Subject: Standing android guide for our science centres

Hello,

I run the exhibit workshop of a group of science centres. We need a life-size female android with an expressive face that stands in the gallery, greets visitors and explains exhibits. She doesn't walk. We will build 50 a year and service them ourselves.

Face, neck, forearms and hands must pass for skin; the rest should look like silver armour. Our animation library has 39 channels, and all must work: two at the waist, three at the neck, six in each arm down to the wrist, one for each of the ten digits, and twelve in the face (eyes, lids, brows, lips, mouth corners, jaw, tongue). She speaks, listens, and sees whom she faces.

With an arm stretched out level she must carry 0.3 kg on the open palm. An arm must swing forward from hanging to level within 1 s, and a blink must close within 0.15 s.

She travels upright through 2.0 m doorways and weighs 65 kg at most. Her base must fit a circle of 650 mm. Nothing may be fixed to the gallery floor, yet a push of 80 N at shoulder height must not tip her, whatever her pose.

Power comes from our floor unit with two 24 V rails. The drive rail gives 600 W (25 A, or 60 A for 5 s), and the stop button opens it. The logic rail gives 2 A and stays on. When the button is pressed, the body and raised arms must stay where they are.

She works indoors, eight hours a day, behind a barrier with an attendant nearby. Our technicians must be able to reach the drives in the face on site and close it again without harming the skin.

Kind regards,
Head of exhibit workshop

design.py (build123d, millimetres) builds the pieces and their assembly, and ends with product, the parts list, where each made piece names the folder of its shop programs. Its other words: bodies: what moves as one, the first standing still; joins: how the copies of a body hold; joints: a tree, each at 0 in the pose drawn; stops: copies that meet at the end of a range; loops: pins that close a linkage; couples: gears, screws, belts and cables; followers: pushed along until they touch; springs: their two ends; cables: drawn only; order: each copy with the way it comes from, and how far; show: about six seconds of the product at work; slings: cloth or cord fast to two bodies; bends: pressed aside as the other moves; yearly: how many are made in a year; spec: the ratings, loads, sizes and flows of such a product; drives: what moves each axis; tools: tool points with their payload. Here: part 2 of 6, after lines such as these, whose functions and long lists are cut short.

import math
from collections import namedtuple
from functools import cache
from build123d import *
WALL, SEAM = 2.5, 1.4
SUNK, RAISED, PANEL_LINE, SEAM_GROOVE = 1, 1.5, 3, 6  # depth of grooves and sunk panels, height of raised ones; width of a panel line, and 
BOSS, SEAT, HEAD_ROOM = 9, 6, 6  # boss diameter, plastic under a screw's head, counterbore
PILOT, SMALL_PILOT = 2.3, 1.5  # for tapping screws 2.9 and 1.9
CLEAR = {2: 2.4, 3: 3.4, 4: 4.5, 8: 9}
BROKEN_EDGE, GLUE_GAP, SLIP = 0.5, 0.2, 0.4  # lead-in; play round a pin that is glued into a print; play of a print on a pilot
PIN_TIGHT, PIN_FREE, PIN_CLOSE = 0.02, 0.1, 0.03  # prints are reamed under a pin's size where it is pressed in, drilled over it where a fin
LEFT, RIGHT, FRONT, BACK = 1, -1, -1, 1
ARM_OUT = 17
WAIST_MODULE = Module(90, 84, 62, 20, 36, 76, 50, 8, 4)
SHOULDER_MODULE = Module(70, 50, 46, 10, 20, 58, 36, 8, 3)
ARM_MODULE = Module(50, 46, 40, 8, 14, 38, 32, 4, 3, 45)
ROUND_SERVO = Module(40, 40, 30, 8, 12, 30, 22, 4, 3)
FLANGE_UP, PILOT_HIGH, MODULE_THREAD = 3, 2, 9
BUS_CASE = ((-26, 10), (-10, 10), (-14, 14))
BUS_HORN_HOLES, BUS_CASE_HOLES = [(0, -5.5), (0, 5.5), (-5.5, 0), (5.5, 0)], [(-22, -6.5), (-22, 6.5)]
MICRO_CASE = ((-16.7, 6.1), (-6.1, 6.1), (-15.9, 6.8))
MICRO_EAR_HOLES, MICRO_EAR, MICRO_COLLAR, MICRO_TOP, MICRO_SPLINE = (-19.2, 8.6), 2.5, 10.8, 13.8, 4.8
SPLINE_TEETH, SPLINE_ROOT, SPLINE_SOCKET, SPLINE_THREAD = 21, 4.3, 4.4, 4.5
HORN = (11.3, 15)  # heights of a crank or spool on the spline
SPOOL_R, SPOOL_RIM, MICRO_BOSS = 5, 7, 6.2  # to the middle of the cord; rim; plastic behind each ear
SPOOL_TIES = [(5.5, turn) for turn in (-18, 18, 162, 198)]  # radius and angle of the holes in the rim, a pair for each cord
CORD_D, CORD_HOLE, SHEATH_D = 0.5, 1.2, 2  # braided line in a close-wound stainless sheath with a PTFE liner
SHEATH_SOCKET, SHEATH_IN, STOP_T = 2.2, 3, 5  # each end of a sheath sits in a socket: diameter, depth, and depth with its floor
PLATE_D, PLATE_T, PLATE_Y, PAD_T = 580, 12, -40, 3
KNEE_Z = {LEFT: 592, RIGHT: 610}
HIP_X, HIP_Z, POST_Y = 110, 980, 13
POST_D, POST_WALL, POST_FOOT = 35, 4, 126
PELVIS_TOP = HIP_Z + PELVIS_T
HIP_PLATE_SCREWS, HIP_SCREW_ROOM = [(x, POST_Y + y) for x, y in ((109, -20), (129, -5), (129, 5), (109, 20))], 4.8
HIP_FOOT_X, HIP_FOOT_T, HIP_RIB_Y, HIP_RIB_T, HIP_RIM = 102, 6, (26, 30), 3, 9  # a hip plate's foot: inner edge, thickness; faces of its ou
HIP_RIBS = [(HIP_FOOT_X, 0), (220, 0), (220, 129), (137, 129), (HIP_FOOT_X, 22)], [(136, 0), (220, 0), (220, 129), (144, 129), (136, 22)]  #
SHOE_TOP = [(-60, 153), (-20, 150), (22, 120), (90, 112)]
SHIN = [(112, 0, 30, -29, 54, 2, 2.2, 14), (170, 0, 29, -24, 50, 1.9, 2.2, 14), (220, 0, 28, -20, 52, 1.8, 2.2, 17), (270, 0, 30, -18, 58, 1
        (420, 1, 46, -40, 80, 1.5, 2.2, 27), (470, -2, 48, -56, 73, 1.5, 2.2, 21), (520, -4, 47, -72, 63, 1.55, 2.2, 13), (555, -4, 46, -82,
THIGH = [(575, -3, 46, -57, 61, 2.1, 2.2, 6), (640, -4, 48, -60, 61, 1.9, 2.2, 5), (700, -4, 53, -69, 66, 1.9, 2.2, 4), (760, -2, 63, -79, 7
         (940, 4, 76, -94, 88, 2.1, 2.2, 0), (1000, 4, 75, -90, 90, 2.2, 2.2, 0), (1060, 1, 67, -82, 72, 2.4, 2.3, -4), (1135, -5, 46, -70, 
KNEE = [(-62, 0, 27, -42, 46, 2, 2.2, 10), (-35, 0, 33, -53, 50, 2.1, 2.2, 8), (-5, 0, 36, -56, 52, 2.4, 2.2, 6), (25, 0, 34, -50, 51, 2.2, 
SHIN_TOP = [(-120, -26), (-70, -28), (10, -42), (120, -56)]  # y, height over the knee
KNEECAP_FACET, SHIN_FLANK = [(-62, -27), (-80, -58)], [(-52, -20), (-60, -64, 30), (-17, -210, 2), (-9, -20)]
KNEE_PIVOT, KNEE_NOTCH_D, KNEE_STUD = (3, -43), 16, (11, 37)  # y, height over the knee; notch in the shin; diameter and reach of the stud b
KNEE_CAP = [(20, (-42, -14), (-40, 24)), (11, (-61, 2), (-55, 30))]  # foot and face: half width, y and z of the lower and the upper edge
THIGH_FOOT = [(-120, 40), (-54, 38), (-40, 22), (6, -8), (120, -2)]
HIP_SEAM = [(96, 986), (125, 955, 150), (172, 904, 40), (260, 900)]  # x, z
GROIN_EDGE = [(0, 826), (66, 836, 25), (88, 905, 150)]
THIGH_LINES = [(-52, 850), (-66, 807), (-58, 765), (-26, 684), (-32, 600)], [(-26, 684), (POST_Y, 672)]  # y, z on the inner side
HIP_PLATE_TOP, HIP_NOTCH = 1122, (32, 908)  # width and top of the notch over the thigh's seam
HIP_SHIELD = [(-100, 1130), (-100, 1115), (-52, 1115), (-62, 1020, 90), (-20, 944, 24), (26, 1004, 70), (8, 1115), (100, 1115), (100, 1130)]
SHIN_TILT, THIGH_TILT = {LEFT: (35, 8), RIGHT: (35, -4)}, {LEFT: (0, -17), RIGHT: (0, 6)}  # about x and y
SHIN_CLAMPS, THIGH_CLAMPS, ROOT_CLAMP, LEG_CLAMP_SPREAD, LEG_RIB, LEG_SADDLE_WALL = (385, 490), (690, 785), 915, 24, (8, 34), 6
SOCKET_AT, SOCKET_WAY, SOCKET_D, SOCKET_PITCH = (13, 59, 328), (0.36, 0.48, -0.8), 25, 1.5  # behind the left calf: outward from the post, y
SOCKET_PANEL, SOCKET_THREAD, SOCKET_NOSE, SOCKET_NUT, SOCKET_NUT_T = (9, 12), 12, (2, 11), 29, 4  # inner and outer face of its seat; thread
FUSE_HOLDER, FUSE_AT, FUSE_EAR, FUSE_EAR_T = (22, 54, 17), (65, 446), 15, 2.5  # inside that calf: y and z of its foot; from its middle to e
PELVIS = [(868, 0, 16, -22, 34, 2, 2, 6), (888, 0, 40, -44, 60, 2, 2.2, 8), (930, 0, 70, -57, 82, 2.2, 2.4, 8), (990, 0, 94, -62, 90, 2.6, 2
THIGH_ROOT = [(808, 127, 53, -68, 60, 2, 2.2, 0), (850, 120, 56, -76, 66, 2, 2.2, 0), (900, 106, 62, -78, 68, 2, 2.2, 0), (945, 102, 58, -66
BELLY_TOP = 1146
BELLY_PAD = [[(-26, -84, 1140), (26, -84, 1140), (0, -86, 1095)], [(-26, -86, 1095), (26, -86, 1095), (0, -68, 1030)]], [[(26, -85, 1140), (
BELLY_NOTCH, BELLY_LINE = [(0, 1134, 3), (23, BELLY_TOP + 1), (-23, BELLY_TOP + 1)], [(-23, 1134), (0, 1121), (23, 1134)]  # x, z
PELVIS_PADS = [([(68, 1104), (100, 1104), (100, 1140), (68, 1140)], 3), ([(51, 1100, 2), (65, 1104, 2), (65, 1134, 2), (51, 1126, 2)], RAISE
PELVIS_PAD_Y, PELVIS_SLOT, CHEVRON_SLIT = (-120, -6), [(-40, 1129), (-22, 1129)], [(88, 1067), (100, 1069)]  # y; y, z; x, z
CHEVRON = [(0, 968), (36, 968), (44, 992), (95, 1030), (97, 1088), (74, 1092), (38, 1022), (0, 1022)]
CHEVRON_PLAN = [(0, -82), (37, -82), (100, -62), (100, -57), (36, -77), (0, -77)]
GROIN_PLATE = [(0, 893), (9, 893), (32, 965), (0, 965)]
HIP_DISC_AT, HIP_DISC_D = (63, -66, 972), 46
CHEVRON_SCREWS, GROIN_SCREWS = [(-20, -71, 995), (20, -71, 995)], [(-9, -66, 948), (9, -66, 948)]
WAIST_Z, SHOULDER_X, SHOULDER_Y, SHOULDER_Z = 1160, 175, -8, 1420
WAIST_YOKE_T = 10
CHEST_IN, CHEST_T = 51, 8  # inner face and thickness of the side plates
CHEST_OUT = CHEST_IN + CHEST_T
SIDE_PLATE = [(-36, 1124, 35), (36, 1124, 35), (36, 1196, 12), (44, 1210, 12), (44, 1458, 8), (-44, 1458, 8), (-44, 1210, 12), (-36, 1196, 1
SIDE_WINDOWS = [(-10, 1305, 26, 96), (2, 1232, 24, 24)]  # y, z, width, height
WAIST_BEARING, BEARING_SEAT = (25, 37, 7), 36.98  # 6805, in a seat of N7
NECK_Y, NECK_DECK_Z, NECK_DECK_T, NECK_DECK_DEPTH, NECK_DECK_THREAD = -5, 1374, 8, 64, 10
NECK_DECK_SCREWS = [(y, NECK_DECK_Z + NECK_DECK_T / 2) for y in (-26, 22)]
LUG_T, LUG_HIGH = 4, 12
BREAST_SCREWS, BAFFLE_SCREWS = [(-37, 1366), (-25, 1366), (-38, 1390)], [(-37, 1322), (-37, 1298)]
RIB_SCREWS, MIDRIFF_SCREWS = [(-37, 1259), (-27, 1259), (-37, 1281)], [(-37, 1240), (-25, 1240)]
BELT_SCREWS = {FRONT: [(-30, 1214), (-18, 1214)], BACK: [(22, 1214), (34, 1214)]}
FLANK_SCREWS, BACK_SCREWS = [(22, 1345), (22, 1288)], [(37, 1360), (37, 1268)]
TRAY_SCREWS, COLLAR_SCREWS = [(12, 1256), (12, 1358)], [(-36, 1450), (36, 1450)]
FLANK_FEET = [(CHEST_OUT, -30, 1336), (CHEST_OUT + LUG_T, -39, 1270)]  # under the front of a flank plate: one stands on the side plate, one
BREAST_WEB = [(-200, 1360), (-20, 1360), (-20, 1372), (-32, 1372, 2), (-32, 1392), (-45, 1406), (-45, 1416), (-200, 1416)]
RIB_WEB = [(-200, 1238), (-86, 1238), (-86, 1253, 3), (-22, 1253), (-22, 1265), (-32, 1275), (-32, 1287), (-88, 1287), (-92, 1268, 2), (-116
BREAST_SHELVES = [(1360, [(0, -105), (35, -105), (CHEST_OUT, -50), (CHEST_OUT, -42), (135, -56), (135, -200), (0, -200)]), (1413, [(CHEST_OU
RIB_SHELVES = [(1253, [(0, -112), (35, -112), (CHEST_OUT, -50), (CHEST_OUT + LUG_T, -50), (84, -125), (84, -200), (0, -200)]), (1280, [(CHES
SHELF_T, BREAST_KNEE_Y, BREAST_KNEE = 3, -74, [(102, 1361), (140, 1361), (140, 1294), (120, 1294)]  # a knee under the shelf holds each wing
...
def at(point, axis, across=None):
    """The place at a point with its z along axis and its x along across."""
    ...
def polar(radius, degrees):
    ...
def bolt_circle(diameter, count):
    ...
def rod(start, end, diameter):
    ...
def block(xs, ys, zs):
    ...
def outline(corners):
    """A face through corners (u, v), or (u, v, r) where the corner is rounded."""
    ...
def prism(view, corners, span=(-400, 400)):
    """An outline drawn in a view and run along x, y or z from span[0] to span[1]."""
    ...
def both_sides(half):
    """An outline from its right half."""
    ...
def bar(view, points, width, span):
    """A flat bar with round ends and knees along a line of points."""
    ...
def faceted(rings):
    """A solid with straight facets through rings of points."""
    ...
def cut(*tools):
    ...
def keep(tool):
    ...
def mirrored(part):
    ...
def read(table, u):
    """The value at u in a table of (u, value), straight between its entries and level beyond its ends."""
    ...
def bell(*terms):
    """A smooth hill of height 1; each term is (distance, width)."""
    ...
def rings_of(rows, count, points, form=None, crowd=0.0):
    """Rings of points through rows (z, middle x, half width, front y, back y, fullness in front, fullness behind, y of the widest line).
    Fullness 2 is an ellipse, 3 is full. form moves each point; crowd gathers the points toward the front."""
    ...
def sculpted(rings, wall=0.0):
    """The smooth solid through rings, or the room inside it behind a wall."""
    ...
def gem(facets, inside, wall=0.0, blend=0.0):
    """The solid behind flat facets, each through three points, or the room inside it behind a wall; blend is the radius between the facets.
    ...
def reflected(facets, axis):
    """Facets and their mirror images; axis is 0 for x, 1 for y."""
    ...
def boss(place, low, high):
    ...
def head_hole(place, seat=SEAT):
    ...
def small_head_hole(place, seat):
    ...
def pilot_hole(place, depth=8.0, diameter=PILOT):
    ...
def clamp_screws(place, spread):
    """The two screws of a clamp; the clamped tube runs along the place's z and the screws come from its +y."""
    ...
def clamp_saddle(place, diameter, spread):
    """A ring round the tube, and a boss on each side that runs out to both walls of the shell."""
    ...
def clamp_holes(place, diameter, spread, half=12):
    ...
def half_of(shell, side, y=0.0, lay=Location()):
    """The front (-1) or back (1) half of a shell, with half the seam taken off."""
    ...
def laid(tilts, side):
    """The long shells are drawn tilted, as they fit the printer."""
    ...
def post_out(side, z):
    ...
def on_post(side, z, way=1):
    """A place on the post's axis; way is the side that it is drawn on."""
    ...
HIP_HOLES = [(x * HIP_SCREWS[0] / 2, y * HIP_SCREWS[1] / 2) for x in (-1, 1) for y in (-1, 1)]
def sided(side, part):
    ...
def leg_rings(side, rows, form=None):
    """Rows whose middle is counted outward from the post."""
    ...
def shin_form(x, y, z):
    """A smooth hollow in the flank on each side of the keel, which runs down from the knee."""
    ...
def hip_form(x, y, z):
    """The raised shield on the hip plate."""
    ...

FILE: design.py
def socket_place():
    x, y, z = SOCKET_AT
    return at((post_out(LEFT, z) + x, y, z), SOCKET_WAY)


def fuse_place():
    """The holder's foot lies on z = 0, and its y runs up the leg."""
    y, z = FUSE_AT
    return on_post(LEFT, z) * at((0, y - POST_Y, 0), -Y, X)


def fuse_screws():
    return [fuse_place() * Pos(side * FUSE_EAR, 0, 0) for side in (LEFT, RIGHT)]


def post_saddle(place):
    """A clamp on the post, tied to both flanks of the shell by a cross rib."""
    half = LEG_RIB[1] / 2
    return [place * rod((0, 0, -half), (0, 0, half), POST_D + 2 * LEG_SADDLE_WALL), place * block((-150, 150), (-LEG_RIB[0], LEG_RIB[0]), (-half, half)), *(boss(screw, -150, 150) for screw in clamp_screws(place, LEG_CLAMP_SPREAD))]


def clamped(side, form, heights):
    """A hollow leg shell with its clamps round the post; form gives the solid that lies behind a wall."""
    places = [on_post(side, z) for z in heights]
    room = form(WALL).cut(*(part for place in places for part in post_saddle(place)))
    return (form(0) - room).cut(*(hole for place in places for hole in clamp_holes(place, POST_D, LEG_CLAMP_SPREAD, LEG_RIB[1] / 2 + 1)))


def seam_groove():
    return block((0, 400), (POST_Y - SEAM_GROOVE / 2, POST_Y + SEAM_GROOVE / 2), (0, HIP_Z))


@cache
def shin(side):
    rings, knee_high, (top, tip) = leg_rings(side, SHIN, shin_form), Pos(0, 0, KNEE_Z[side]), (Vector(0, y, KNEE_Z[side] + z) for y, z in KNEECAP_FACET)
    facet = Plane(origin=top, z_dir=(tip - top).cross(X))
    with BuildPart() as shell:
        add(clamped(side, lambda wall: sculpted(rings, wall).split(facet.offset(-wall), Keep.BOTTOM), SHIN_CLAMPS))
        cut(*(panel - sculpted(rings, SUNK) for panel in (seam_groove(), knee_high * prism(SIDE_VIEW, SHIN_FLANK))))
        cut(knee_high * rod((0, *KNEE_PIVOT), (400, *KNEE_PIVOT), KNEE_NOTCH_D))
        keep(prism(SIDE_VIEW, [(-120, PLATE_T + 155), *[(y, PLATE_T + 2 + z) for y, z in SHOE_TOP], (120, PLATE_T + 114), *[(y, KNEE_Z[side] + z) for y, z in SHIN_TOP[::-1]]]))
        if side == LEFT:
            inner, outer = SOCKET_PANEL
            nut = prism(Plane.XY, [polar((SOCKET_NUT + SLIP) / math.sqrt(3), 60 * k) for k in range(6)], (-outer - 8, inner))  # keeps the socket's nut from turning
            add([socket_place() * rod((0, 0, -outer), (0, 0, outer), SOCKET_NUT + 9), *(boss(screw, -30, 0) & sculpted(rings, WALL / 2) for screw in fuse_screws())])
            cut(*map(pilot_hole, fuse_screws()))
            cut(*(socket_place() * hole for hole in (rod((0, 0, 0), (0, 0, outer), SOCKET_D + SLIP), nut, rod((0, 0, outer), (0, 0, 60), SOCKET_D + 8))))
    return sided(side, shell.part)


@cache
def thigh_rings(side):
    return leg_rings(side, THIGH, hip_form)


@cache
def thigh(side):
    with BuildPart() as shell:
        add(clamped(side, lambda wall: sculpted(thigh_rings(side), wall), THIGH_CLAMPS))
        keep(prism(FRONT_VIEW, [(0, 500), (260, 500), *[(x, z - 6, *r) for x, z, *r in HIP_SEAM[::-1]], *GROIN_EDGE[::-1]]))
        cut(prism(SIDE_VIEW, [(-120, 400), (120, 400), *[(y, KNEE_Z[side] + z) for y, z in THIGH_FOOT[::-1]]]))
        cut(seam_groove().fuse(*(bar(SIDE_VIEW, line, PANEL_LINE, (0, post_out(side, line[0][1]) + 8)) for line in THIGH_LINES)) - sculpted(thigh_rings(side), SUNK))
    return sided(side, shell.part)


def make_shin_front_left():
    return half_of(shin(LEFT), FRONT, POST_Y, laid(SHIN_TILT, LEFT))


def make_shin_back_left():
    return half_of(shin(LEFT), BACK, POST_Y, laid(SHIN_TILT, LEFT))


def make_shin_front_right():
    return half_of(shin(RIGHT), FRONT, POST_Y, laid(SHIN_TILT, RIGHT))


def make_shin_back_right():
    return half_of(shin(RIGHT), BACK, POST_Y, laid(SHIN_TILT, RIGHT))


def make_thigh_front_left():
    return half_of(thigh(LEFT), FRONT, POST_Y, laid(THIGH_TILT, LEFT))


def make_thigh_back_left():
    return half_of(thigh(LEFT), BACK, POST_Y, laid(THIGH_TILT, LEFT))


def make_thigh_front_right():
    return half_of(thigh(RIGHT), FRONT, POST_Y, laid(THIGH_TILT, RIGHT))


def make_thigh_back_right():
    return half_of(thigh(RIGHT), BACK, POST_Y, laid(THIGH_TILT, RIGHT))


@cache
def knee():
    rings, place, (stud, reach) = rings_of(KNEE, 12, 32), Pos(0, POST_Y, 0), KNEE_STUD
    with BuildPart() as shell:
        add(sculpted(rings))
        add([faceted([[(-x, *low), (x, *low), (x, *high), (-x, *high)] for x, low, high in KNEE_CAP]), rod((-reach, *KNEE_PIVOT), (reach, *KNEE_PIVOT), stud)])
        cut(sculpted(rings, WALL).cut(*clamp_saddle(place, POST_D, LEG_CLAMP_SPREAD)))
        keep(block((-60, 60), (-80, 80), (-56, 52)))
        cut(*clamp_holes(place, POST_D, LEG_CLAMP_SPREAD))
    return shell.part


def make_knee_front():
    return half_of(knee(), FRONT, POST_Y)


def make_knee_back():
    return half_of(knee(), BACK, POST_Y)


def hip_plate(side):
    """A floor and three deep ribs carry the shell on a foot, which four screws hold down on the pelvis plate."""
    rings, foot, (outer_rib, middle_rib) = thigh_rings(side), Pos(0, POST_Y, PELVIS_TOP), HIP_RIBS
    bracket = [block((HIP_FOOT_X, 220), (-HIP_RIB_Y[1], HIP_RIB_Y[1]), (0, HIP_FOOT_T)), block((HIP_X, 220), (-120, 120), (0, HIP_RIB_T)), prism(FRONT_VIEW, middle_rib, (-HIP_RIB_T / 2, HIP_RIB_T / 2))]
    bracket += [prism(FRONT_VIEW, outer_rib, sorted(way * y for y in HIP_RIB_Y)) for way in (FRONT, BACK)]
    with BuildPart() as plate:
        add([sculpted(rings), sculpted(rings, -RAISED) & prism(SIDE_VIEW, HIP_SHIELD, (90, 260))])
        keep(prism(FRONT_VIEW, [(104, HIP_PLATE_TOP), (104, 980), *HIP_SEAM[1:], (260, HIP_PLATE_TOP)]))
        cut((sculpted(rings, WALL).split(Plane.XY.offset(HIP_PLATE_TOP - HIP_RIB_T), Keep.BOTTOM) + sculpted(rings, HIP_RIM)) - foot * bracket[0].fuse(*bracket[1:]))
        wide, top = HIP_NOTCH
        cut(Pos(0, POST_Y, top) * prism(SIDE_VIEW, both_sides([(0, -20), (wide / 2 + 6, -20), (wide / 2, 0, 3), (0, 0)])))
        cut(*(rod((x, y, PELVIS_TOP), (x, y, PELVIS_TOP + HIP_FOOT_T), CLEAR[4]) for x, y in HIP_PLATE_SCREWS))
        with BuildSketch(Plane.XY.offset(HIP_PLATE_TOP)):  # the rim lets washers, screws and driver by
            Polygon(*HIP_PLATE_SCREWS, *((0, y) for _, y in (HIP_PLATE_SCREWS[-1], HIP_PLATE_SCREWS[0])), align=None)
            offset(amount=HIP_SCREW_ROOM)
        extrude(amount=-2 * HIP_RIB_T, mode=Mode.SUBTRACT)
        cut(*(foot * rod((HIP_X + x, y, 0), (HIP_X + x, y, 8.5), 13 + SLIP) for x, y in HIP_HOLES if x > 0))  # the heads of the leg's outer screws locate it
    return plate.part


def make_hip_plate_left():
    return hip_plate(LEFT)


def make_hip_plate_right():
    return mirrored(hip_plate(RIGHT))


def trim_screws(points):
    return [at(point, Y) for point in points]


HIP_DISCS = [(side * HIP_DISC_AT[0], *HIP_DISC_AT[1:]) for side in (LEFT, RIGHT)]


def pelvis_rings():
    return rings_of(PELVIS, 22, 40)


def belly_pad(wall=0.0):
    return gem(BELLY_PAD[0] + reflected(BELLY_PAD[1], 0), (0, 0, 1090), wall)


@cache
def pelvis():
    trunk, root = pelvis_rings(), rings_of(THIGH_ROOT, 12, 32)
    pad = belly_pad() & block((-60, 60), (-100, -50), (1028, BELLY_TOP + 5))
    places = [on_post(side, ROOT_CLAMP, side) for side in (LEFT, RIGHT)]
    outer, inner = (sculpted(trunk, wall).fuse(part := sculpted(root, wall), part.mirror(Plane.YZ)) for wall in (0, WALL))
    with BuildPart() as shell:
        add([outer, pad])
        cut(inner.cut(*(part for place in places for part in post_saddle(place))))
        keep(block((-200, 200), (-120, 120), (816, BELLY_TOP)))
        cut(*(block((side * 70, side * 200), (POST_Y - 34, POST_Y + 34), (955, PELVIS_TOP + 10)) for side in (LEFT, RIGHT)))
        cut(*(hole for place in places for hole in clamp_holes(place, POST_D, LEG_CLAMP_SPREAD, LEG_RIB[1] / 2 + 1)))
    return shell.part


def make_pelvis_front():
    screws, trunk = trim_screws(CHEVRON_SCREWS + GROIN_SCREWS + HIP_DISCS), pelvis_rings()
    with BuildPart() as shell:
        add(half_of(pelvis(), FRONT, POST_Y))
        add([(sculpted(trunk, -high) & sided(side, prism(FRONT_VIEW, pad, PELVIS_PAD_Y))) - sculpted(trunk, SUNK) for side in (LEFT, RIGHT) for pad, high in PELVIS_PADS])
        cut(bar(SIDE_VIEW, PELVIS_SLOT, 4, (-120, 120)), prism(FRONT_VIEW, BELLY_NOTCH, (-120, 0)), bar(FRONT_VIEW, BELLY_LINE, PANEL_LINE, (-120, -50)) - belly_pad(SUNK))
        add([boss(screw, 0, 20) for screw in screws])
        cut(*map(head_hole, screws))
    return shell.part


def make_pelvis_back():
    return half_of(pelvis(), BACK, POST_Y)


def make_pelvis_chevron():
    screws = trim_screws(CHEVRON_SCREWS)
    with BuildPart() as plate:
        add(prism(Plane.XY, both_sides(CHEVRON_PLAN), (900, 1150)))
        keep(prism(FRONT_VIEW, both_sides(CHEVRON)))
        cut(*(sided(side, bar(FRONT_VIEW, CHEVRON_SLIT, PANEL_LINE, (-120, 0))) for side in (LEFT, RIGHT)))
        add([boss(screw, -8, 0) for screw in screws])
        cut(*map(pilot_hole, screws))
    return plate.part


def make_groin_plate():
    screws = trim_screws(GROIN_SCREWS)
    with BuildPart() as plate:
        add(prism(SIDE_VIEW, [(-81, 966), (-78, 940), (-60, 892), (-54, 892), (-71, 940), (-74, 966)]))
        keep(prism(FRONT_VIEW, both_sides(GROIN_PLATE)))
        add([boss(screw, -9, 0) for screw in screws])
        cut(*map(pilot_hole, screws))
    return plate.part


def make_hip_disc():
    with BuildPart() as disc:
        Cylinder(HIP_DISC_D / 2, 10, align=HANGING)
        chamfer(disc.edges().sort_by(Axis.Z)[0], 3)
        with BuildSketch():
            Circle(HIP_DISC_D / 2 - WALL)
            Circle(BOSS / 2, mode=Mode.SUBTRACT)
        extrude(amount=-6, mode=Mode.SUBTRACT)
        cut(pilot_hole(Location()))
    return disc.part


# ---- Angle brackets, sawn from extruded angle and milled: the corner lies along y, leg a along x and leg b along z ----

# reach of the flange's middle from the corner's outside, its radius, its bore, holes (along, across, diameter), length that keeps the full width
Leg = namedtuple("Leg", "reach radius bore holes straight", defaults=[0])
Bracket = namedtuple("Bracket", "wall width a b")


def rear_leg(module, reach, radius):
    return Leg(reach, radius, module.pilot, [(*p, CLEAR[module.thread]) for p in bolt_circle(module.rear_circle, module.screws)])


def output_leg(module, reach, radius, more=()):
    return Leg(reach, radius, module.pilot, [*((*p, CLEAR[module.thread]) for p in bolt_circle(module.out_circle, module.screws)), *more])


def module_high(module):
    return module.length + FLANGE_UP


def leg_outline(bracket, leg):
    """Full width at the corner, then straight flanks that run into the round end."""
    root, half = max(leg.straight, bracket.wall + 2), bracket.width / 2
    turn = math.degrees(math.atan2(half, root - leg.reach) - math.acos(leg.radius / math.hypot(half, root - leg.reach)))
    u, v = polar(leg.radius, turn)
    flanks = Wire.make_polygon([(leg.reach + u, v), (root, half), (0, half), (0, -half), (root, -half), (leg.reach + u, -v)], close=False)
    face = Face(Wire([*flanks.edges(), Edge.make_three_point_arc((leg.reach + u, -v), (leg.reach + leg.radius, 0), (leg.reach + u, v))]))
    return face.fillet_2d(5.5, face.vertices().filter_by(lambda corner: abs(corner.X - root) < 0.01)) if leg.radius > half else face


def angle_bracket(bracket):
    with BuildPart() as angle:
        for leg, plane in ((bracket.a, Plane.XY), (bracket.b, Plane(origin=(0, 0, 0), x_dir=Z, z_dir=X))):
            with BuildSketch(plane):
                add(leg_outline(bracket, leg))
                for u, v, diameter in [(0, 0, leg.bore), *leg.holes]:
                    with Locations((leg.reach + u, v)):
                        Circle(diameter / 2, mode=Mode.SUBTRACT)
            extrude(amount=bracket.wall)
    return angle.part


# ---- Waist and chest ----

YAW_FACE = PELVIS_TOP + module_high(WAIST_MODULE)
PITCH_REAR = CHEST_IN - module_high(WAIST_MODULE)
WAIST_YOKE = Bracket(WAIST_YOKE_T, 90, output_leg(WAIST_MODULE, WAIST_YOKE_T - PITCH_REAR, 34), rear_leg(WAIST_MODULE, WAIST_Z - YAW_FACE, 45))
TRUNNION = [(WAIST_MODULE.pilot + 0.07, 7), (42, 2), (28.5, 3), (WAIST_BEARING[0] + 0.01, WAIST_BEARING[2])]  # diameter, length; pressed into the yoke, and k5 in the bearing
TRUNNION_BORE = 18


def make_waist_yoke():
    return angle_bracket(WAIST_YOKE)


def stepped_shaft(steps, bore, depth=None):
    """Steps (diameter, length) from z = 0 up, with broken ends and a bore from z = 0."""
    with BuildPart() as shaft:
        z = 0
        for diameter, length in steps:
            with Locations((0, 0, z)):
                Cylinder(diameter / 2, length, align=ON_FLOOR)
            z += length
        chamfer([shaft.edges().sort_by(Axis.Z)[k] for k in (0, -1)], BROKEN_EDGE)
        Cylinder(bore / 2, depth or z, align=ON_FLOOR, mode=Mode.SUBTRACT)
    return shaft.part


def make_waist_trunnion():
    return stepped_shaft(TRUNNION, TRUNNION_BORE)


def side_plate_holes(side):
    """y, z and diameter of the through holes; those of 3 are tapped M3."""
    hub = [(y, WAIST_Z + z, CLEAR[4]) for y, z in bolt_circle(WAIST_MODULE.out_circle, WAIST_MODULE.screws)] + [(0, WAIST_Z, WAIST_MODULE.pilot)] if side == LEFT else [(0, WAIST_Z, WAIST_BEARING[1] - 3)]
    shoulder = [(SHOULDER_Y + y, SHOULDER_Z + z, CLEAR[3]) for y, z in bolt_circle(SHOULDER_MODULE.rear_circle, SHOULDER_MODULE.screws)] + [(SHOULDER_Y, SHOULDER_Z, SHOULDER_MODULE.pilot)]
    tapped = BREAST_SCREWS + BAFFLE_SCREWS + RIB_SCREWS + MIDRIFF_SCREWS + BELT_SCREWS[FRONT] + BELT_SCREWS[BACK] + FLANK_SCREWS + BACK_SCREWS
    return hub + shoulder + [(*p, 3) for p in tapped] + [(*p, CLEAR[3]) for p in TRAY_SCREWS + COLLAR_SCREWS] + [(*p, CLEAR[4]) for p in NECK_DECK_SCREWS]


def side_plate(side):
    """Lies flat: its x is the chest's y, its y the height."""
    with BuildPart() as plate:
        with BuildSketch():
            add(outline(SIDE_PLATE))
            for y, z, width, height in SIDE_WINDOWS:
                with Locations((y, z)):
                    RectangleRounded(width, height, 8, mode=Mode.SUBTRACT)
            for y, z, diameter in side_plate_holes(side):
                with Locations((y, z)):
                    Circle(diameter / 2, mode=Mode.SUBTRACT)
        extrude(amount=CHEST_T)
        if side == RIGHT:
            with Locations((0, WAIST_Z, CHEST_T)):
                CounterSinkHole(BEARING_SEAT / 2, BEARING_SEAT / 2 + BROKEN_EDGE, WAIST_BEARING[2], 90)
    return plate.part


def make_chest_plate_left():
    return side_plate(LEFT)


def make_chest_plate_right():
    return side_plate(RIGHT)


def make_neck_deck():
    with BuildPart() as deck:
        with BuildSketch():
            with Locations((0, -2)):
                RectangleRounded(2 * CHEST_IN, NECK_DECK_DEPTH, 2)
            with Locations((0, NECK_Y)):
                Circle(ROUND_SERVO.pilot / 2, mode=Mode.SUBTRACT)
                with Locations(*bolt_circle(ROUND_SERVO.rear_circle, ROUND_SERVO.screws)):
                    Circle(CLEAR[3] / 2, mode=Mode.SUBTRACT)
        extrude(amount=NECK_DECK_T)
        cut(*(rod((side * CHEST_IN, y, NECK_DECK_T / 2), (side * (CHEST_IN - NECK_DECK_THREAD), y, NECK_DECK_T / 2), 4) for side in (LEFT, RIGHT) for y, _ in NECK_DECK_SCREWS))
    return deck.part


def side_screws(points, sides=(LEFT, RIGHT), x=CHEST_OUT):
    return [at((side * x, y, z), X * side) for side in sides for y, z in points]


def lugs(points, way):
    """Straps that lie on the side plates at the screws and run forward or back to a cover's wall."""
    start = way * min(way * y for y, _ in points) - way * 5
    return [block((side * CHEST_OUT, side * (CHEST_OUT + LUG_T)), (start, way * 200), (z - LUG_HIGH / 2, z + LUG_HIGH / 2)) for side in (LEFT, RIGHT) for z in sorted({z for _, z in points})]


def webs(web, shelves, *knees):
    """A deep web on each side plate, with the shelves that brace it."""
    left = prism(SIDE_VIEW, web, (CHEST_OUT, CHEST_OUT + LUG_T)).fuse(*(prism(Plane.XY, plan, (z, z + SHELF_T)) for z, plan in shelves), *knees)
    return [left + left.mirror(Plane.YZ)]


def lug_holes(points):
    return [pilot_hole(screw * Pos(0, 0, LUG_T), LUG_T + 1, CLEAR[3]) for screw in side_screws(points)]


def chest_form(x, y, z):
    """Flat breastbone panel between two creases, the breasts beside it, a hollow under each collarbone, a flared corner on each flank and a ridge down the back."""
    beyond = abs(x) - read(BREAST_CREASE, z)
    crease = 5 * math.exp(-abs(beyond) / 11) * read([(1285, 0), (1320, 1), (1400, 1), (1430, 0.3)], z)
    breast = 6 * bell((abs(x) - 88, 26), (z - 1338, 34)) - 6 * bell((abs(x) - 66, 20), (z - 1402, 15))
    rib = 5 * bell((abs(x) - read([(1222, 42), (1280, 98)], z), 12)) * read([(1275, 1), (1295, 0)], z)
    breast += 6 * bell((z - read([(95, 1320), (128, 1362)], abs(x)), 14)) * read([(70, 0), (90, 1)], abs(x))
    flare = 8 * bell((y - 18, 15), (z - 1272, 25))
    return x + math.copysign(flare, x), y - (crease + breast + rib) * read([(-70, 1), (-35, 0)], y) + 3 * bell((x, 22)) * (y > 0), z


@cache
def chest(wall=0.0):
    return sculpted(rings_of(CHEST, 36, 84, chest_form, crowd=0.3), wall)


def chest_cover(regions, supports):
    """The part of the chest's wall that lies within all regions, with straps or bosses on its inside."""
    outer = chest()
    for region in regions:
        outer &= region
    return (outer - chest(WALL)).fuse(*(support & chest(WALL / 2) for support in supports))


def chest_front():
    return prism(SIDE_VIEW, [(-200, 1200), *BREAST_SIDE, (-200, 1470)])


def make_breastplate():
    knee = prism(FRONT_VIEW, BREAST_KNEE, (BREAST_KNEE_Y, BREAST_KNEE_Y + SHELF_T))
    with BuildPart() as plate:
        add(chest_cover([prism(FRONT_VIEW, both_sides(BREAST_EDGE)), chest_front()], webs(BREAST_WEB, BREAST_SHELVES, knee)))
        cut(*lug_holes(BREAST_SCREWS))
    return plate.part


def make_rib_plate():
    with BuildPart() as plate:
        add(chest_cover([prism(FRONT_VIEW, both_sides(RIB_EDGE)), chest_front()], webs(RIB_WEB, RIB_SHELVES)))
        cut(*lug_holes(RIB_SCREWS))
    return plate.part

@cache
def make_flank_plate_left():
    screws, feet = side_screws(FLANK_SCREWS, [LEFT]), [at(foot, X) for foot in FLANK_FEET]
    with BuildPart() as plate:
        add(chest_cover([prism(SIDE_VIEW, FLANK_EDGE, (CHEST_OUT, 200))], [boss(place, 0, 100) for place in screws + feet]))
        add([(chest(-RAISED) & prism(SIDE_VIEW, panel, (CHEST_OUT, 200))) - chest(WALL / 2) for panel in (FLANK_PAD, FLANK_KITE)])
        cut(*(bar(SIDE_VIEW, line, PANEL_LINE, (CHEST_OUT, 200)) - chest(SUNK) for line in FLANK_LINES))
        cut(*(head_hole(screw, LUG_T) for screw in screws))
    return plate.part


def make_flank_plate_right():
    return mirrored(make_flank_plate_left())


def fan_screws():
    return [at(FAN_AT, -Y, X) * Pos(x, y, 0) for x, y in FAN_HOLES]


def make_back_plate():
    with BuildPart() as plate:
        add(chest_cover([prism(FRONT_VIEW, both_sides(BACK_EDGE), (BACK_Y, 200))], lugs(BACK_SCREWS, BACK) + [boss(screw, -30, 0) for screw in fan_screws()]))
        cut(*(bar(FRONT_VIEW, [(-9, z), (9, z)], 3, (70, 120)) for z in range(FAN_AT[2] - 18, FAN_AT[2] + 19, 6)))  # vents
        cut(*(sided(side, prism(SIDE_VIEW, BACK_LAND, BACK_LAND_X)) for side in (LEFT, RIGHT)))
        cut(*lug_holes(BACK_SCREWS), *(pilot_hole(screw, 7) for screw in fan_screws()))
    return plate.part


def mic_place():
    return at((0, MIC_Y, GRILLE_FIRST_ROW), Y, -X)


def mic_screws():
    return [mic_place() * Pos(x, y, 0) for x, y in MIC_HOLES]


def make_grille():
    """Its rim runs forward to the armour, and is the sill of the opening. Four of its cells lead through ducts of their own to the microphones."""
    ducts = [mic_place() * Pos(x, 0, -MIC_GASKET[1]) for x in MIC_PORTS]
    screws, edge = trim_screws(GRILLE_SCREWS), FRONT_VIEW.offset(90) * outline(both_sides(GRILLE_EDGE))
    rise = CELL_PITCH * math.sin(math.radians(60))
    cells = [((k + row % 2 / 2) * CELL_PITCH, GRILLE_FIRST_ROW + row * rise) for row in range(11) for k in range(-11, 11)]
    cells = [(x, z) for x, z in cells if abs(x) < read([(1275, 58), (1288, 88), (1300, 88), (1345, 56)], z) and all(math.hypot(x - u, z - w) > BOSS for u, _, w in GRILLE_SCREWS)]
    curve = [rod((0, GRILLE_Y + GRILLE_R, 1200), (0, GRILLE_Y + GRILLE_R, 1400), 2 * (GRILLE_R - wall)) for wall in (0, 2, 1.5)]
    with BuildPart() as grille:
        add(Solid.extrude(edge, -Y * 100) & chest(WALL + SEAM / 2))
        cut(Solid.extrude(Face(edge.outer_wire().offset_2d(-2, Kind.INTERSECTION)), -Y * 100) - curve[0])
        cut(curve[1].cut(*(boss(screw, -40, 0) for screw in screws)))
        with BuildSketch(FRONT_VIEW):
            with Locations(*cells):
                RegularPolygon(CELL / 2, 6, major_radius=False, rotation=30)
        extrude(amount=200, mode=Mode.SUBTRACT)
        add([boss(place, -12, 0) & curve[2] for place in ducts + mic_screws()])
        cut(*map(pilot_hole, screws), *(pilot_hole(duct, 12, MIC_DUCT) for duct in ducts), *(pilot_hole(screw, 6, 1.8) for screw in mic_screws()))
    return grille.part


def speaker_places():
    return [at((side * SPEAKER_X, BAFFLE_Y, SPEAKER_Z), -Y, X) for side in (LEFT, RIGHT)]


def make_speaker_baffle():
    screws = trim_screws(GRILLE_SCREWS)
    with BuildPart() as baffle:
        add(prism(FRONT_VIEW, both_sides([(0, 1270), (76, 1270, 6), (76, 1350, 6), (0, 1350)]), (BAFFLE_Y - 3, BAFFLE_Y)))
        add([strap & block((-80, 80), (BAFFLE_Y, 0), (1200, 1400)) for strap in lugs(BAFFLE_SCREWS, FRONT)])
        add([boss(screw, 0, SEAT) for screw in screws] + [place * rod((0, 0, -3), (0, 0, 0), SPEAKER_D + 4) for place in speaker_places()])
        for place in speaker_places():
            cut(place * rod((0, 0, -4), (0, 0, 0), SPEAKER_D + 0.4), place * rod((0, 0, 0), (0, 0, 4), SPEAKER_D - 2 * SPEAKER_RIM))
        cut(*map(head_hole, screws), *lug_holes(BAFFLE_SCREWS))
    return baffle.part


def band(plan, heights, supports):
    """A faceted wall round the waist, with straps or bosses on its inside."""
    face = outline(both_sides(plan))
    outer, room = (Solid.extrude(Pos(0, 0, heights[0]) * shape, Z * (heights[1] - heights[0])) for shape in (face, Face(face.outer_wire().offset_2d(-3, Kind.INTERSECTION))))
    return outer - room.cut(*supports)


def belt(way):
    """Its four bosses stand on the chest's side plates"""
    screws = side_screws(BELT_SCREWS[way])
    bosses = [boss(screw, 0, 80) for screw in screws]
    with BuildPart() as half:
        add(band(BELT_PLAN, (1160, 1240), bosses))
        keep(prism(FRONT_VIEW, both_sides(BELT_EDGE[way]), sorted((way * SEAM / 2 + 5, way * 200))).fuse(*bosses))
        cut(*(head_hole(screw, LUG_T) for screw in screws))
        if way == FRONT:
            cut(*(rod((side * x, -120, z), (side * x, -60, z), 2.2) for side in (LEFT, RIGHT) for x, z in BELT_HOLES), *(bar(SIDE_VIEW, *slot, (-120, 120)) for slot in BELT_SLOTS))
    return half.part


def make_belt_front():
    return belt(FRONT)


def make_belt_back():
    return belt(BACK)


def make_midriff():
    with BuildPart() as shell:
        add(band(MIDRIFF_PLAN, MIDRIFF_Z, lugs(MIDRIFF_SCREWS, FRONT)))
        keep(prism(SIDE_VIEW, [(-120, MIDRIFF_Z[0]), (-40, 1205), (-40, 1228), (-18, 1232), (-18, MIDRIFF_Z[1]), (-120, MIDRIFF_Z[1])]))
        cut(*lug_holes(MIDRIFF_SCREWS), *(boss(screw, LUG_T, 60) for screw in side_screws(MIDRIFF_SCREWS)))
        cut(*(prism(SIDE_VIEW, MIDRIFF_WINDOW, sorted((side * 70, side * 100))) for side in (LEFT, RIGHT)))
    return shell.part


def tray_places():
    """Each unit on the tray with its place, the underside on z = 0, and its screw holes."""
    front, back = (lambda x, z: at((x, -TRAY_POST, z), -Y, X)), (lambda x, z: at((x, 3 + TRAY_POST, z), Y, -X))
    return [("Power board", front(0, POWER_BOARD_Z), POWER_BOARD_HOLES), ("Converter 12 V", front(-24, SMALL_UNIT_Z), SMALL_UNIT_HOLES), ("Converter 6 V", front(24, SMALL_UNIT_Z), SMALL_UNIT_HOLES),
            ("Computer", back(0, COMPUTER_Z), COMPUTER_HOLES), ("Amplifier", back(0, SMALL_UNIT_Z), SMALL_UNIT_HOLES)]


def clip_reach(diameter):
    """From a cable clip's screw to the middle of its loop."""
    return diameter / 2 + 8


def clip_place(loom):
    """On the clip's post, at its screw; x points to the loom."""
    x, z, diameter = LOOM_CLIPS[loom]
    way = RIGHT if loom == "right arm" else LEFT
    return at((x - way * clip_reach(diameter), CLIP_Y + diameter / 2 + CLIP_WALL, z), -Y, X * way)


def make_electronics_tray():
    posts = [place * Pos(x, y, 0) for _, place, holes in tray_places() for x, y in holes]
    screws, clips = side_screws(TRAY_SCREWS, x=CHEST_IN), [clip_place(loom) for loom in LOOM_CLIPS]
    with BuildPart() as tray:
        add(block((-CHEST_IN, CHEST_IN), (0, 3), TRAY_Z))
        add([block((side * (CHEST_IN - 8), side * CHEST_IN), (0, 17), (z - 6, z + 6)) for side in (LEFT, RIGHT) for _, z in TRAY_SCREWS])
        add([post * rod((0, 0, -TRAY_POST), (0, 0, 0), 6) for post in posts])
        add([clip * block((-4, 4), (-4, 4), (clip.position.Y, 0)) for clip in clips])
        cut(block((-16, 16), (-1, 4), (1280, 1345)), *(block((side * 44, side * CHEST_IN), (-1, 4), (1272, 1296)) for side in (LEFT, RIGHT)))  # air and cables pass
        cut(*(pilot_hole(post, 7, 1.8) for post in posts), *(pilot_hole(screw, 9) for screw in screws), *(pilot_hole(clip, 12, CLIP_PILOT) for clip in clips))
    return tray.part


def collar_plate_screws(side):
    return [at((side * x, y, COLLAR_Z + 8), Z) for x, y in COLLAR_PLATE_SCREWS]


def make_collar_frame():
    screws = collar_plate_screws(LEFT) + collar_plate_screws(RIGHT)
    with BuildPart() as frame:
        add(prism(Plane.XY, both_sides([(0, -56), (50, -54, 30), (110, -6, 8), (110, 30, 8), (50, 52, 30), (0, 54)]), (COLLAR_Z - 1, COLLAR_Z + 2)))
        add(neck_room(COLLAR_Z + 1, COLLAR_Z + 10, SKIN_STRETCH, COLLAR_LAND))  # the neck skin is stretched over this rim, with its bead in the groove
        add([boss(screw, -7, 0) for screw in screws])
        add([block((side * (CHEST_IN - 8), side * CHEST_IN), (y - 5, y + 5), (z - 5, COLLAR_Z)) for side in (LEFT, RIGHT) for y, z in COLLAR_SCREWS])
        cut(rod((0, NECK_Y, COLLAR_Z - 2), (0, NECK_Y, COLLAR_Z + 20), 2 * COLLAR_RING))
        cut(*map(pilot_hole, screws), *(pilot_hole(screw, 9) for screw in side_screws(COLLAR_SCREWS, x=CHEST_IN)))
    return frame.part


@cache
def make_collar_plate_left():
    screws, inside = collar_plate_screws(LEFT), (90, 0, 1465)
    a, b, c = map(Vector, COLLAR_FACETS[0])
    face = Plane(origin=a, x_dir=b - a, z_dir=(b - a).cross(c - a))
    scoop = face * outline(COLLAR_SCOOP)
    ramp = Plane(face.location * Pos(0, COLLAR_SCOOP[0][1] + 1, 0) * Rot(-COLLAR_SCOOP_SLOPE, 0, 0))
    with BuildPart() as plate:
        add(gem(COLLAR_FACETS, inside, 0, COLLAR_BLEND) & prism(Plane.XY, [(48, -70), (140, -70), (140, 70), (52, 70), (60, 0)], (COLLAR_Z + 3, 1520)))
        cut(gem(COLLAR_FACETS, inside, 4, COLLAR_BLEND).cut(*(boss(screw, 0, 40) for screw in screws)), neck_body(-0.6))
        cut(Solid.extrude(scoop, -face.z_dir * 4).split(ramp, Keep.TOP))
        add([(block((72, 90), (y - 2, y + 2), (COLLAR_Z + 4, 1520)) & gem(COLLAR_FACETS, inside, 3, COLLAR_BLEND)) - neck_body(NAPE_SQUEEZE) for y in COLLAR_RIBS])  # these pinch the neck skin on its rim
        cut(*map(head_hole, screws))
    return plate.part


def make_collar_plate_right():
    return mirrored(make_collar_plate_left())


# ---- Arm ----

PITCH_FACE = CHEST_OUT + module_high(SHOULDER_MODULE) - SHOULDER_X
ROLL_FACE = ROLL_REAR - module_high(SHOULDER_MODULE)
TWIST_FACE = TWIST_REAR - module_high(ARM_MODULE)
ELBOW_FACE = ELBOW_REAR + module_high(ARM_MODULE)
FORE_FACE = FORE_REAR - module_high(ROUND_SERVO)
SHOULDER_YOKE = Bracket(ANGLE_T, 48, output_leg(SHOULDER_MODULE, ROLL_REAR + ANGLE_T, 33, [(y, way * z, 3) for y, z in CAP_POST_SCREWS for way in (-1, 1)]), rear_leg(SHOULDER_MODULE, -PITCH_FACE, 33))
ARM_BRACKET = Bracket(ANGLE_T, 46, output_leg(SHOULDER_MODULE, -TWIST_REAR, 31), rear_leg(ARM_MODULE, ANGLE_T - ROLL_FACE, 23))
ELBOW_FORK = Bracket(ANGLE_T, 46, Leg(ANGLE_T - ELBOW_REAR, 14, LINK_SPIGOT, [(*p, CLEAR[3]) for p in bolt_circle(LINK_CIRCLE, 4)]), rear_leg(ARM_MODULE, UPPER_ARM + LINK_END, 23))
ELBOW_LINK = Bracket(ANGLE_T, 42, output_leg(ARM_MODULE, -FORE_REAR, 21), rear_leg(ROUND_SERVO, ELBOW_FACE + ANGLE_T, 20))
ARM_LINK = [(ARM_MODULE.flange, ANGLE_T), (LINK_D, TWIST_FACE - LINK_END - ANGLE_T), (LINK_SPIGOT - 0.03, 3)]


def make_shoulder_yoke():
    return angle_bracket(SHOULDER_YOKE)


def make_arm_bracket():
    return angle_bracket(ARM_BRACKET)


def make_elbow_fork():
    return angle_bracket(ELBOW_FORK)


def make_elbow_link():
    return angle_bracket(ELBOW_LINK)


def elbow_cover(face, leg, holes=()):
    """A plate on the outside of a bracket, centred in its bore; the heads of the joint's screws lie in its holes and clock it."""
    with BuildPart() as cover:
        extrude(face, ELBOW_COVER_T, Z)
        fillet(cover.faces().sort_by(Axis.Z)[-1].edges(), 1.5)
        Cylinder((leg.bore - SLIP) / 2, 3, align=HANGING)
        chamfer(cover.faces().sort_by(Axis.Z)[0].edges(), BROKEN_EDGE)
        Cylinder(ELBOW_BOSS_D / 2, ELBOW_COVER_T + SUNK, align=ON_FLOOR)
        chamfer(cover.faces().sort_by(Axis.Z)[-1].edges(), BROKEN_EDGE)
        cut(*(rod((u, v, 0), (u, v, ELBOW_COVER_T), HEAD_ROOM + SLIP) for u, v, _ in leg.holes), *(rod((u, 0, 0), (u, 0, ELBOW_COVER_T), d) for u, d in holes))
    return cover.part


def make_elbow_disc():
    return elbow_cover(Face(Wire.make_circle(ELBOW_FORK.b.radius + 1)), ELBOW_FORK.b)


def make_elbow_cover():
    return elbow_cover(Pos(-ELBOW_LINK.a.reach, 0) * leg_outline(ELBOW_LINK, ELBOW_LINK.a), ELBOW_LINK.a, [ELBOW_COVER_HOLE])


def make_arm_link():
    """Its flange lies on z = 0; the cable leaves the bore toward +y."""
    end, (cable_z, cable_d) = TWIST_FACE - LINK_END, LINK_CABLE_HOLE
    with BuildPart() as link:
        add(stepped_shaft(ARM_LINK, ARM_MODULE.pilot, LINK_BORE_DEPTH))
        cut(*(rod((x, y, 0), (x, y, ANGLE_T), CLEAR[3]) for x, y in bolt_circle(ARM_MODULE.out_circle, ARM_MODULE.screws)))
        cut(*(rod((x, y, end - LINK_THREAD), (x, y, end), 3) for x, y in bolt_circle(LINK_CIRCLE, 4)))
        cut(rod((0, 0, TWIST_FACE - cable_z), (0, LINK_D, TWIST_FACE - cable_z), cable_d))
    return link.part


def arm_clamp(clamp):
    """Its screws come from the front."""
    return Pos(0, 0, clamp[0]) * Rot(0, 0, 180)


def arm_form(rows, wall=0.0):
    return sculpted(rings_of(rows, 14, 36), wall)


def arm_shell(rows, clamp, diameter):
    room = arm_form(rows, WALL).cut(*clamp_saddle(arm_clamp(clamp), diameter, clamp[1]))
    return (arm_form(rows) - room).cut(*clamp_holes(arm_clamp(clamp), diameter, clamp[1]))


@cache
def shoulder_shell():
    with BuildPart() as shell:
        add(arm_shell(SHOULDER, SHOULDER_CLAMP, ARM_MODULE.d))
        keep(prism(FRONT_VIEW, SHOULDER_EDGE))
        cut(block((-60, 60), (-35, 35), (-8, 60)))  # the yoke swings through here, under the cap
        add(prism(FRONT_VIEW, [(38.5, -112), (CAP_TRACK, -106), (CAP_TRACK, -48), (39.5, -42)], (-8, 8)))  # track for the cap's runner
    return shell.part


@cache
def upper_arm_shell():
    with BuildPart() as shell:
        add(arm_shell(UPPER, UPPER_CLAMP, LINK_D))
        add((arm_form(UPPER, -RAISED) & block((-60, 60), (-UPPER_STRIP / 2, UPPER_STRIP / 2), (LINK_END, SHOULDER_EDGE[0][1]))) - arm_form(UPPER, SUNK))
        keep(block((-60, 60), (-60, 60), (LINK_END + 2, SHOULDER_EDGE[0][1] - 2)))
        cut(prism(FRONT_VIEW, both_sides(UPPER_NOTCH), (-60, 0)), prism(FRONT_VIEW, both_sides(UPPER_NOTCH_RIM), (-60, -UPPER_STRIP / 2)) - arm_form(UPPER, SUNK))  # room for the cuff, with a sunk rim
        cut(prism(FRONT_VIEW, both_sides([(0, -232), (7, -232), (7, -192, 5), (0, -192)]), (0, 60)))  # way out for the cable
    return shell.part


@cache
def cuff():
    low, high = (Vector(0, CUFF_CLIP_Y, z) for z in CUFF_CLIP_Z)
    wide = FOREARM_LOOM / 2 + CLIP_WALL
    with BuildPart() as shell:
        add(arm_shell(CUFF, CUFF_CLAMP, ROUND_SERVO.d))
        keep(prism(SIDE_VIEW, CUFF_EDGE) + prism(SIDE_VIEW, CUFF_HORN))
        cut(block((-50, 50), (-50, 50), (CUFF_LINE_Z, CUFF_LINE_Z + SEAM)) - arm_form(CUFF, SUNK), prism(SIDE_VIEW, CUFF_WINDOW))
        add([rod((side * 35.5, -CUFF_RIB_HALF, z), (side * 35.5, CUFF_RIB_HALF, z), CUFF_RIB_D) for side in (LEFT, RIGHT) for z in CUFF_RIBS])
        add([rod(low, high, 2 * wide), block((-wide, wide), (CUFF_CLIP_Y, CUFF_CLIP_Y + 4.5), CUFF_CLIP_Z)])
        cut(rod(low, high, FOREARM_LOOM), block((-1.5, 1.5), (CUFF_CLIP_Y - wide, CUFF_CLIP_Y), CUFF_CLIP_Z))
    return shell.part


def make_shoulder_front_left():
    return half_of(shoulder_shell(), FRONT)


def make_shoulder_back_left():
    return half_of(shoulder_shell(), BACK)


def make_shoulder_front_right():
    return mirrored(make_shoulder_front_left())


def make_shoulder_back_right():
    return mirrored(make_shoulder_back_left())


def make_upper_arm_front():
    return half_of(upper_arm_shell(), FRONT)


def make_upper_arm_back():
    return half_of(upper_arm_shell(), BACK)


def make_cuff_front():
    return half_of(cuff(), FRONT)


def make_cuff_back():
    return half_of(cuff(), BACK)


def make_cuff_ring():
    with BuildPart() as ring:
        with BuildSketch():
            Circle(35)
            Circle(31.8, mode=Mode.SUBTRACT)
        extrude(amount=-6)
        chamfer(ring.edges().group_by(Axis.Z)[0].sort_by(SortBy.RADIUS)[-1], 1.5)
    return ring.part


def spring_eye(point, root):
    """A tab for one hook of the cap's spring."""
    return bar(FRONT_VIEW, [point, root], 6, (-SPRING_EYE / 2, SPRING_EYE / 2)) - rod((point[0], -9, point[1]), (point[0], 9, point[1]), SPRING_EYE)


def make_shoulder_cap():
    facets, inside, (x, z) = CAP_FACETS[0] + reflected(CAP_FACETS[1], 1), (0, 0, 0), CAP_HINGE
    eyes = [bar(FRONT_VIEW, [(x, z), (x + 14, z + 6)], 9, span) for span in ((-12, -6.3), (6.3, 12))]
    runner = bar(FRONT_VIEW, [(CAP_TRACK + 3, CAP_RUNNER_Z), (CAP_TRACK + 12, CAP_RUNNER_Z)], 6, (-7, 7))
    rest = bar(FRONT_VIEW, [polar(SHOULDER_MODULE.d / 2 + 3 + out, 38) for out in (0, 9)], 6, (-7, 7))  # lies on the roll drive when the arm hangs
    with BuildPart() as cap:
        add(gem(facets, inside, 0, CAP_BLEND))
        keep(prism(FRONT_VIEW, CAP_EDGE))
        cut(gem(facets, inside, WALL, CAP_BLEND))
        add([part & gem(facets, inside, 1, CAP_BLEND) for part in (*eyes, runner, rest, spring_eye(CAP_EYE, (CAP_EYE[0] + 8, CAP_EYE[1] + 6)))])
        cut(rod((x, -60, z), (x, 60, z), 3 + GLUE_GAP), block((40, 60), (-9, 9), (-70, -65)))
    return cap.part


def on_yoke(point):
    """x and z on the yoke of a point of the hanging cap."""
    point = (Rot(0, -ARM_OUT, 0) * Pos(point[0], 0, point[1])).position
    return point.X, point.Z


def cap_spring_ends():
    """Where the hooks bear in their eyes."""
    start, end = (Vector(x, 0, z) for x, z in (POST_EYE, on_yoke(CAP_EYE)))
    seat = (end - start).normalized() * 0.65
    return start + seat, end - seat


def make_cap_post():
    face, (x, z) = PITCH_FACE + ANGLE_T, on_yoke(CAP_HINGE)
    with BuildPart() as post:
        add(block((face, face + LUG_T), (-12, 12), (22, 38)))
        add([bar(FRONT_VIEW, [(face + 4, 37), (face + 8, 46), (x, z)], 8, (-6, 6)), spring_eye(POST_EYE, (face + 3.5, POST_EYE[1] - 2))])
        cut(rod((x, -9, z), (x, 9, z), 3.3), *(rod((face, y, z), (face + 9, y, z), CLEAR[3]) for y, z in CAP_POST_SCREWS))
    return post.part


# ---- Forearm and hand ----


def micro_bosses(place):
    return [place * rod((x, 0, -MICRO_BOSS), (x, 0, 0), 5) for x in MICRO_EAR_HOLES]


def micro_window(place):
    """Room for a micro servo's case, and pilot holes for its ears."""
    (x0, x1), (y0, y1), _ = MICRO_CASE
    return [place * block((x0 - 0.25, x1 + 0.25), (y0 - 0.25, y1 + 0.25), (-8, 0.5)), *(pilot_hole(place * Pos(x, 0, 0), MICRO_BOSS, SMALL_PILOT) for x in MICRO_EAR_HOLES)]


def sheath_seat(place, floor=STOP_T - SHEATH_IN):
    """The socket for a sheath, which comes from +z and stands on z = 0, and the cord's way through its floor."""
    return place * (rod((0, 0, 0), (0, 0, SHEATH_IN), SHEATH_SOCKET) + rod((0, 0, -floor), (0, 0, 0), CORD_HOLE))


SPOOL_X = DECK_X[0] - sum(HORN) / 2


def finger_stop(y, z):
    """Where the sheath of the spool at y, z ends in its cross wall."""
    wall = max(wall for wall, _ in FINGER_STOPS if wall < z)
    return at((SPOOL_X, y + SPOOL_R, wall - STOP_T / 2 + SHEATH_IN), -Z)


def finger_servo_places():
    return [at((DECK_X[0], y, z), -X, Z * turn) for y, z, turn in FINGER_SERVOS]


def wrist_servo_place():
    return at((0, 0, -FOREARM), Y, -Z)


def bus_holes(place, points, face):
    """Screw places on both faces of a bus servo."""
    return [place * at((x, y, way * face), Z * way) for way in (-1, 1) for x, y in points]


def wrist_case_screws():
    return bus_holes(wrist_servo_place(), BUS_CASE_HOLES, BUS_CASE[2][1])


def sleeve_seat(screw):
    return screw * rod((0, 0, 0), (0, 0, WRIST_CHEEK), WRIST_SLEEVE[1] - PIN_TIGHT)


@cache
def forearm_body(wall=0.0):
    return sculpted(rings_of(FOREARM_SKIN, 30, 36, palm_form), wall)


def palm_form(x, y, z):
    """The hollow of the palm and the heel of the hand."""
    palm = (3 * bell((y - 2, 16), (z + 302, 16)) - 3 * bell((y - 22, 12), (z + 282, 16))) * read([(-272, 1), (WRIST_CREASE, 0)], z)
    return x + palm * (x < 0) * min(-x / 8, 1), y, z


def slab(body, low, high):
    return body & block((-150, 150), (-150, 150), (low, high))


def cover_screws():
    return [at(*screw) for screw in COVER_SCREWS]


def servo_hub_place():
    return at(SERVO_HUB_AT, X, Y)


SHELL_OUT = SKIN_WALL - SKIN_STRETCH  # from the skin's outside to the two faces of the shell under it
SHELL_IN = SHELL_OUT + UNDER_SHELL
COVER_TURNS = [Rot(0, 0, 0), Rot(0, 0, 180)]


def make_forearm_frame():
    top, fork = FORE_FACE, BUS_CASE[2][1]
    covers, posts = [turn * screw for turn in COVER_TURNS for screw in cover_screws()], [servo_hub_place() * Pos(x, y, 0) for x, y in SERVO_HUB_HOLES]
    with BuildPart() as frame:
        add([slab(forearm_body(SHELL_OUT), COVER_SPAN[1], SKIN_TOP - BEAD_WIDE), *(slab(forearm_body(SHELL_IN), *seat) for seat in COVER_SEATS)])
        add(rod((0, 0, SKIN_TOP), (0, 0, top), 52))
        cut(rod((0, 0, COVER_SEATS[0][0]), (0, 0, SKIN_TOP), 51), block((-40, 0), (-20.5, 20.5), (COVER_SEATS[0][0], COVER_SPAN[1])))  # the upper servos come in through the gap
        add(prism(SIDE_VIEW, both_sides([(0, SKIN_TOP), (26, SKIN_TOP), (26, -140), (22, -180), (17, -208), (0, -208)]), DECK_X))
        for side in (LEFT, RIGHT):
            add(prism(SIDE_VIEW, [(side * y, z) for y, z in ((25, SKIN_TOP), (26, -140), (22, -180), (17, -208), (fork, -208), (19, -180), (23, -140), (23, SKIN_TOP))], (-RIB_HALF, RIB_HALF)))
            add(block((-RIB_HALF, RIB_HALF), (side * fork, side * (fork + WRIST_CHEEK)), (-225, -208)))
        add(block((-RIB_HALF, RIB_HALF), (-fork - WRIST_CHEEK, fork + WRIST_CHEEK), (-211, -207)))
        add([boss for place in finger_servo_places() for boss in micro_bosses(place)] + [place * rod((0, 0, -5.5), (0, 0, 0), 5.5) for place in covers + posts])
        for z, half in FINGER_STOPS:
            edge = [(0, half), (-RIB_HALF, half), (SPOOL_X - 2.5, half - 4)]
            add(prism(Plane.XY, edge + [(x, -y) for x, y in edge[::-1]], (z - STOP_T / 2, z + STOP_T / 2)))
        cut(*(sheath_seat(finger_stop(y, z)) for y, z, _ in FINGER_SERVOS))
        cut(block((-15.6, -11.6), (-6, 6), (-212, -202)), block((-4.5, 14), (-6, 6), (-212, -190)))  # ways for the sheaths, and for the wrist servo's plug with the bend of its lead
        cut(rod((0, 0, top), (0, 0, SKIN_TOP - 5), ROUND_SERVO.pilot + SLIP))
        cut(block((DECK_X[0], MICRO_BOSS), (-10, 10), (-133, -110)))  # the upper three servos share one window
        for x, y in bolt_circle(ROUND_SERVO.out_circle, ROUND_SERVO.screws):
            cut(rod((x, y, top), (x, y, SKIN_TOP), CLEAR[3]), rod((x, y, -212), (x, y, -130), HEAD_ROOM))  # and a way for the screw and its driver
        cut(*(hole for place in finger_servo_places() for hole in micro_window(place)), *map(sleeve_seat, wrist_case_screws()))
        cut(*(place * rod((0, 0, 0), (0, 0, 9), 7 + SLIP) + pilot_hole(place, 6, SMALL_PILOT) for place in covers), *(pilot_hole(post, 8, 1.8) for post in posts))
        cut(*(turn * block((3, 20), (COVER_SCREWS[0][0][1], 40), (-112, COVER_SPAN[1])) for turn in COVER_TURNS))  # each cover's upper boss slides in over this flat
    return frame.part


def make_forearm_cover():
    """Half of the shell that keeps the skin off spools and cords"""
    with BuildPart() as cover:
        add(forearm_body(SHELL_OUT) & block((SLIP / 2, 50), (-50, 50), (COVER_SPAN[0], COVER_SPAN[1] - SLIP / 2)))
        cut(forearm_body(SHELL_IN - SLIP / 4).cut(*(screw * rod((0, 0, 0), (0, 0, 9), 7) for screw in cover_screws())))
        cut(*(small_head_hole(screw, COVER_SEAT_T) for screw in cover_screws()))
    return cover.part


def make_spool():
    (low, high), groove = HORN, SPOOL_R - CORD_D / 2
    with BuildPart() as spool:
        with BuildSketch(Plane.XZ):
            Polygon((0, low), (SPOOL_RIM, low), (SPOOL_RIM, low + 0.8), (groove, low + 1.1), (groove, high - 1.1), (SPOOL_RIM, high - 0.8), (SPOOL_RIM, high), (0, high), align=None)
        revolve()
        cut(*spline_socket())
        cut(*(rod((*polar(*tie), high - 1.1), (*polar(*tie), high), CORD_HOLE) for tie in SPOOL_TIES))  # after one dead turn, each cord is knotted through its pair of holes
    return spool.part


def spline_socket():
    """The micro servo's 21-tooth spline cuts its own grooves as the M2 screw draws the hub on."""
    return [rod((0, 0, HORN[0]), (0, 0, MICRO_TOP), SPLINE_SOCKET), rod((0, 0, MICRO_TOP), (0, 0, HORN[1]), CLEAR[2])]


def knuckle(digit, side=LEFT):
    """The digit's first joint on the hand: the digit runs along -z and curls about y toward -x."""
    (x, y, z), spread, bend, _ = DIGITS[digit]
    return Pos(x, side * y, z) * Rot(-side * spread, 0, 0) * Rot(0, bend, 0)


def joints_of(kind):
    """The place of each link, and of the tip, from the knuckle."""
    places = [Location()]
    for length in LINKS[kind]:
        places.append(places[-1] * Pos(0, 0, -length) * Rot(0, CURL, 0))
    return places


def cord_hole(top, bottom):
    return rod((-CORD_R, 0, top), (-CORD_R, 0, bottom), CORD_HOLE)


def cord_stroke():
    """What one joint takes of the cord in a full curl: the cord runs straight from shoulder to shoulder."""
    along, across = polar(1, FULL_CURL / 2)
    return 2 * (JOINT_GAP * (1 - along) + CORD_R * across)

def coil_offset(joint):
    """The inside of a finger's spring bears on the pin."""
    return (joint.coil - joint.pin) / 2 - FINGER_SPRING_WIRE


def leg_pocket(joint, way):
    """Room in a shoulder for one leg of the joint's spring, which presses on its wall toward the back of the finger."""
    wall = joint.pin / 2 + FINGER_SPRING_WIRE
    return block((wall - 2, wall), (-joint.slot / 2, joint.slot / 2), (0, way * (FINGER_SPRING_LEG + 1)))


def fork_end(joint, length, lean=0):
    """A round bone that ends in a fork about the origin. A hood joins its cheeks at the back of the finger; the next link's heel meets it and stops there, straight or leaning back."""
    stop, between = Rot(0, -lean, 0), (-(joint.tongue + SLIP) / 2, (joint.tongue + SLIP) / 2)
    cheeks = bar(FRONT_VIEW, [(0, 0), (0, JOINT_GAP)], 2 * (joint.eye + 1), (-9, 9)).fuse(block((-9, 9), (-9, 9), (JOINT_GAP, length + 1)), stop * block((0, 9), (-9, 9), (0, 9)))
    gap = rod(Y * between[0], Y * between[1], 2 * (joint.eye + EYE_PLAY)).fuse(block((-9, 0), between, (-9, JOINT_GAP)), stop * block((-9, 9), between, (-9, 0)))
    return (rod((0, 0, -JOINT_GAP), (0, 0, length), joint.bone) & cheeks).cut(gap, rod((0, -9, 0), (0, 9, 0), joint.pin - PIN_TIGHT), stop * leg_pocket(joint, 1))
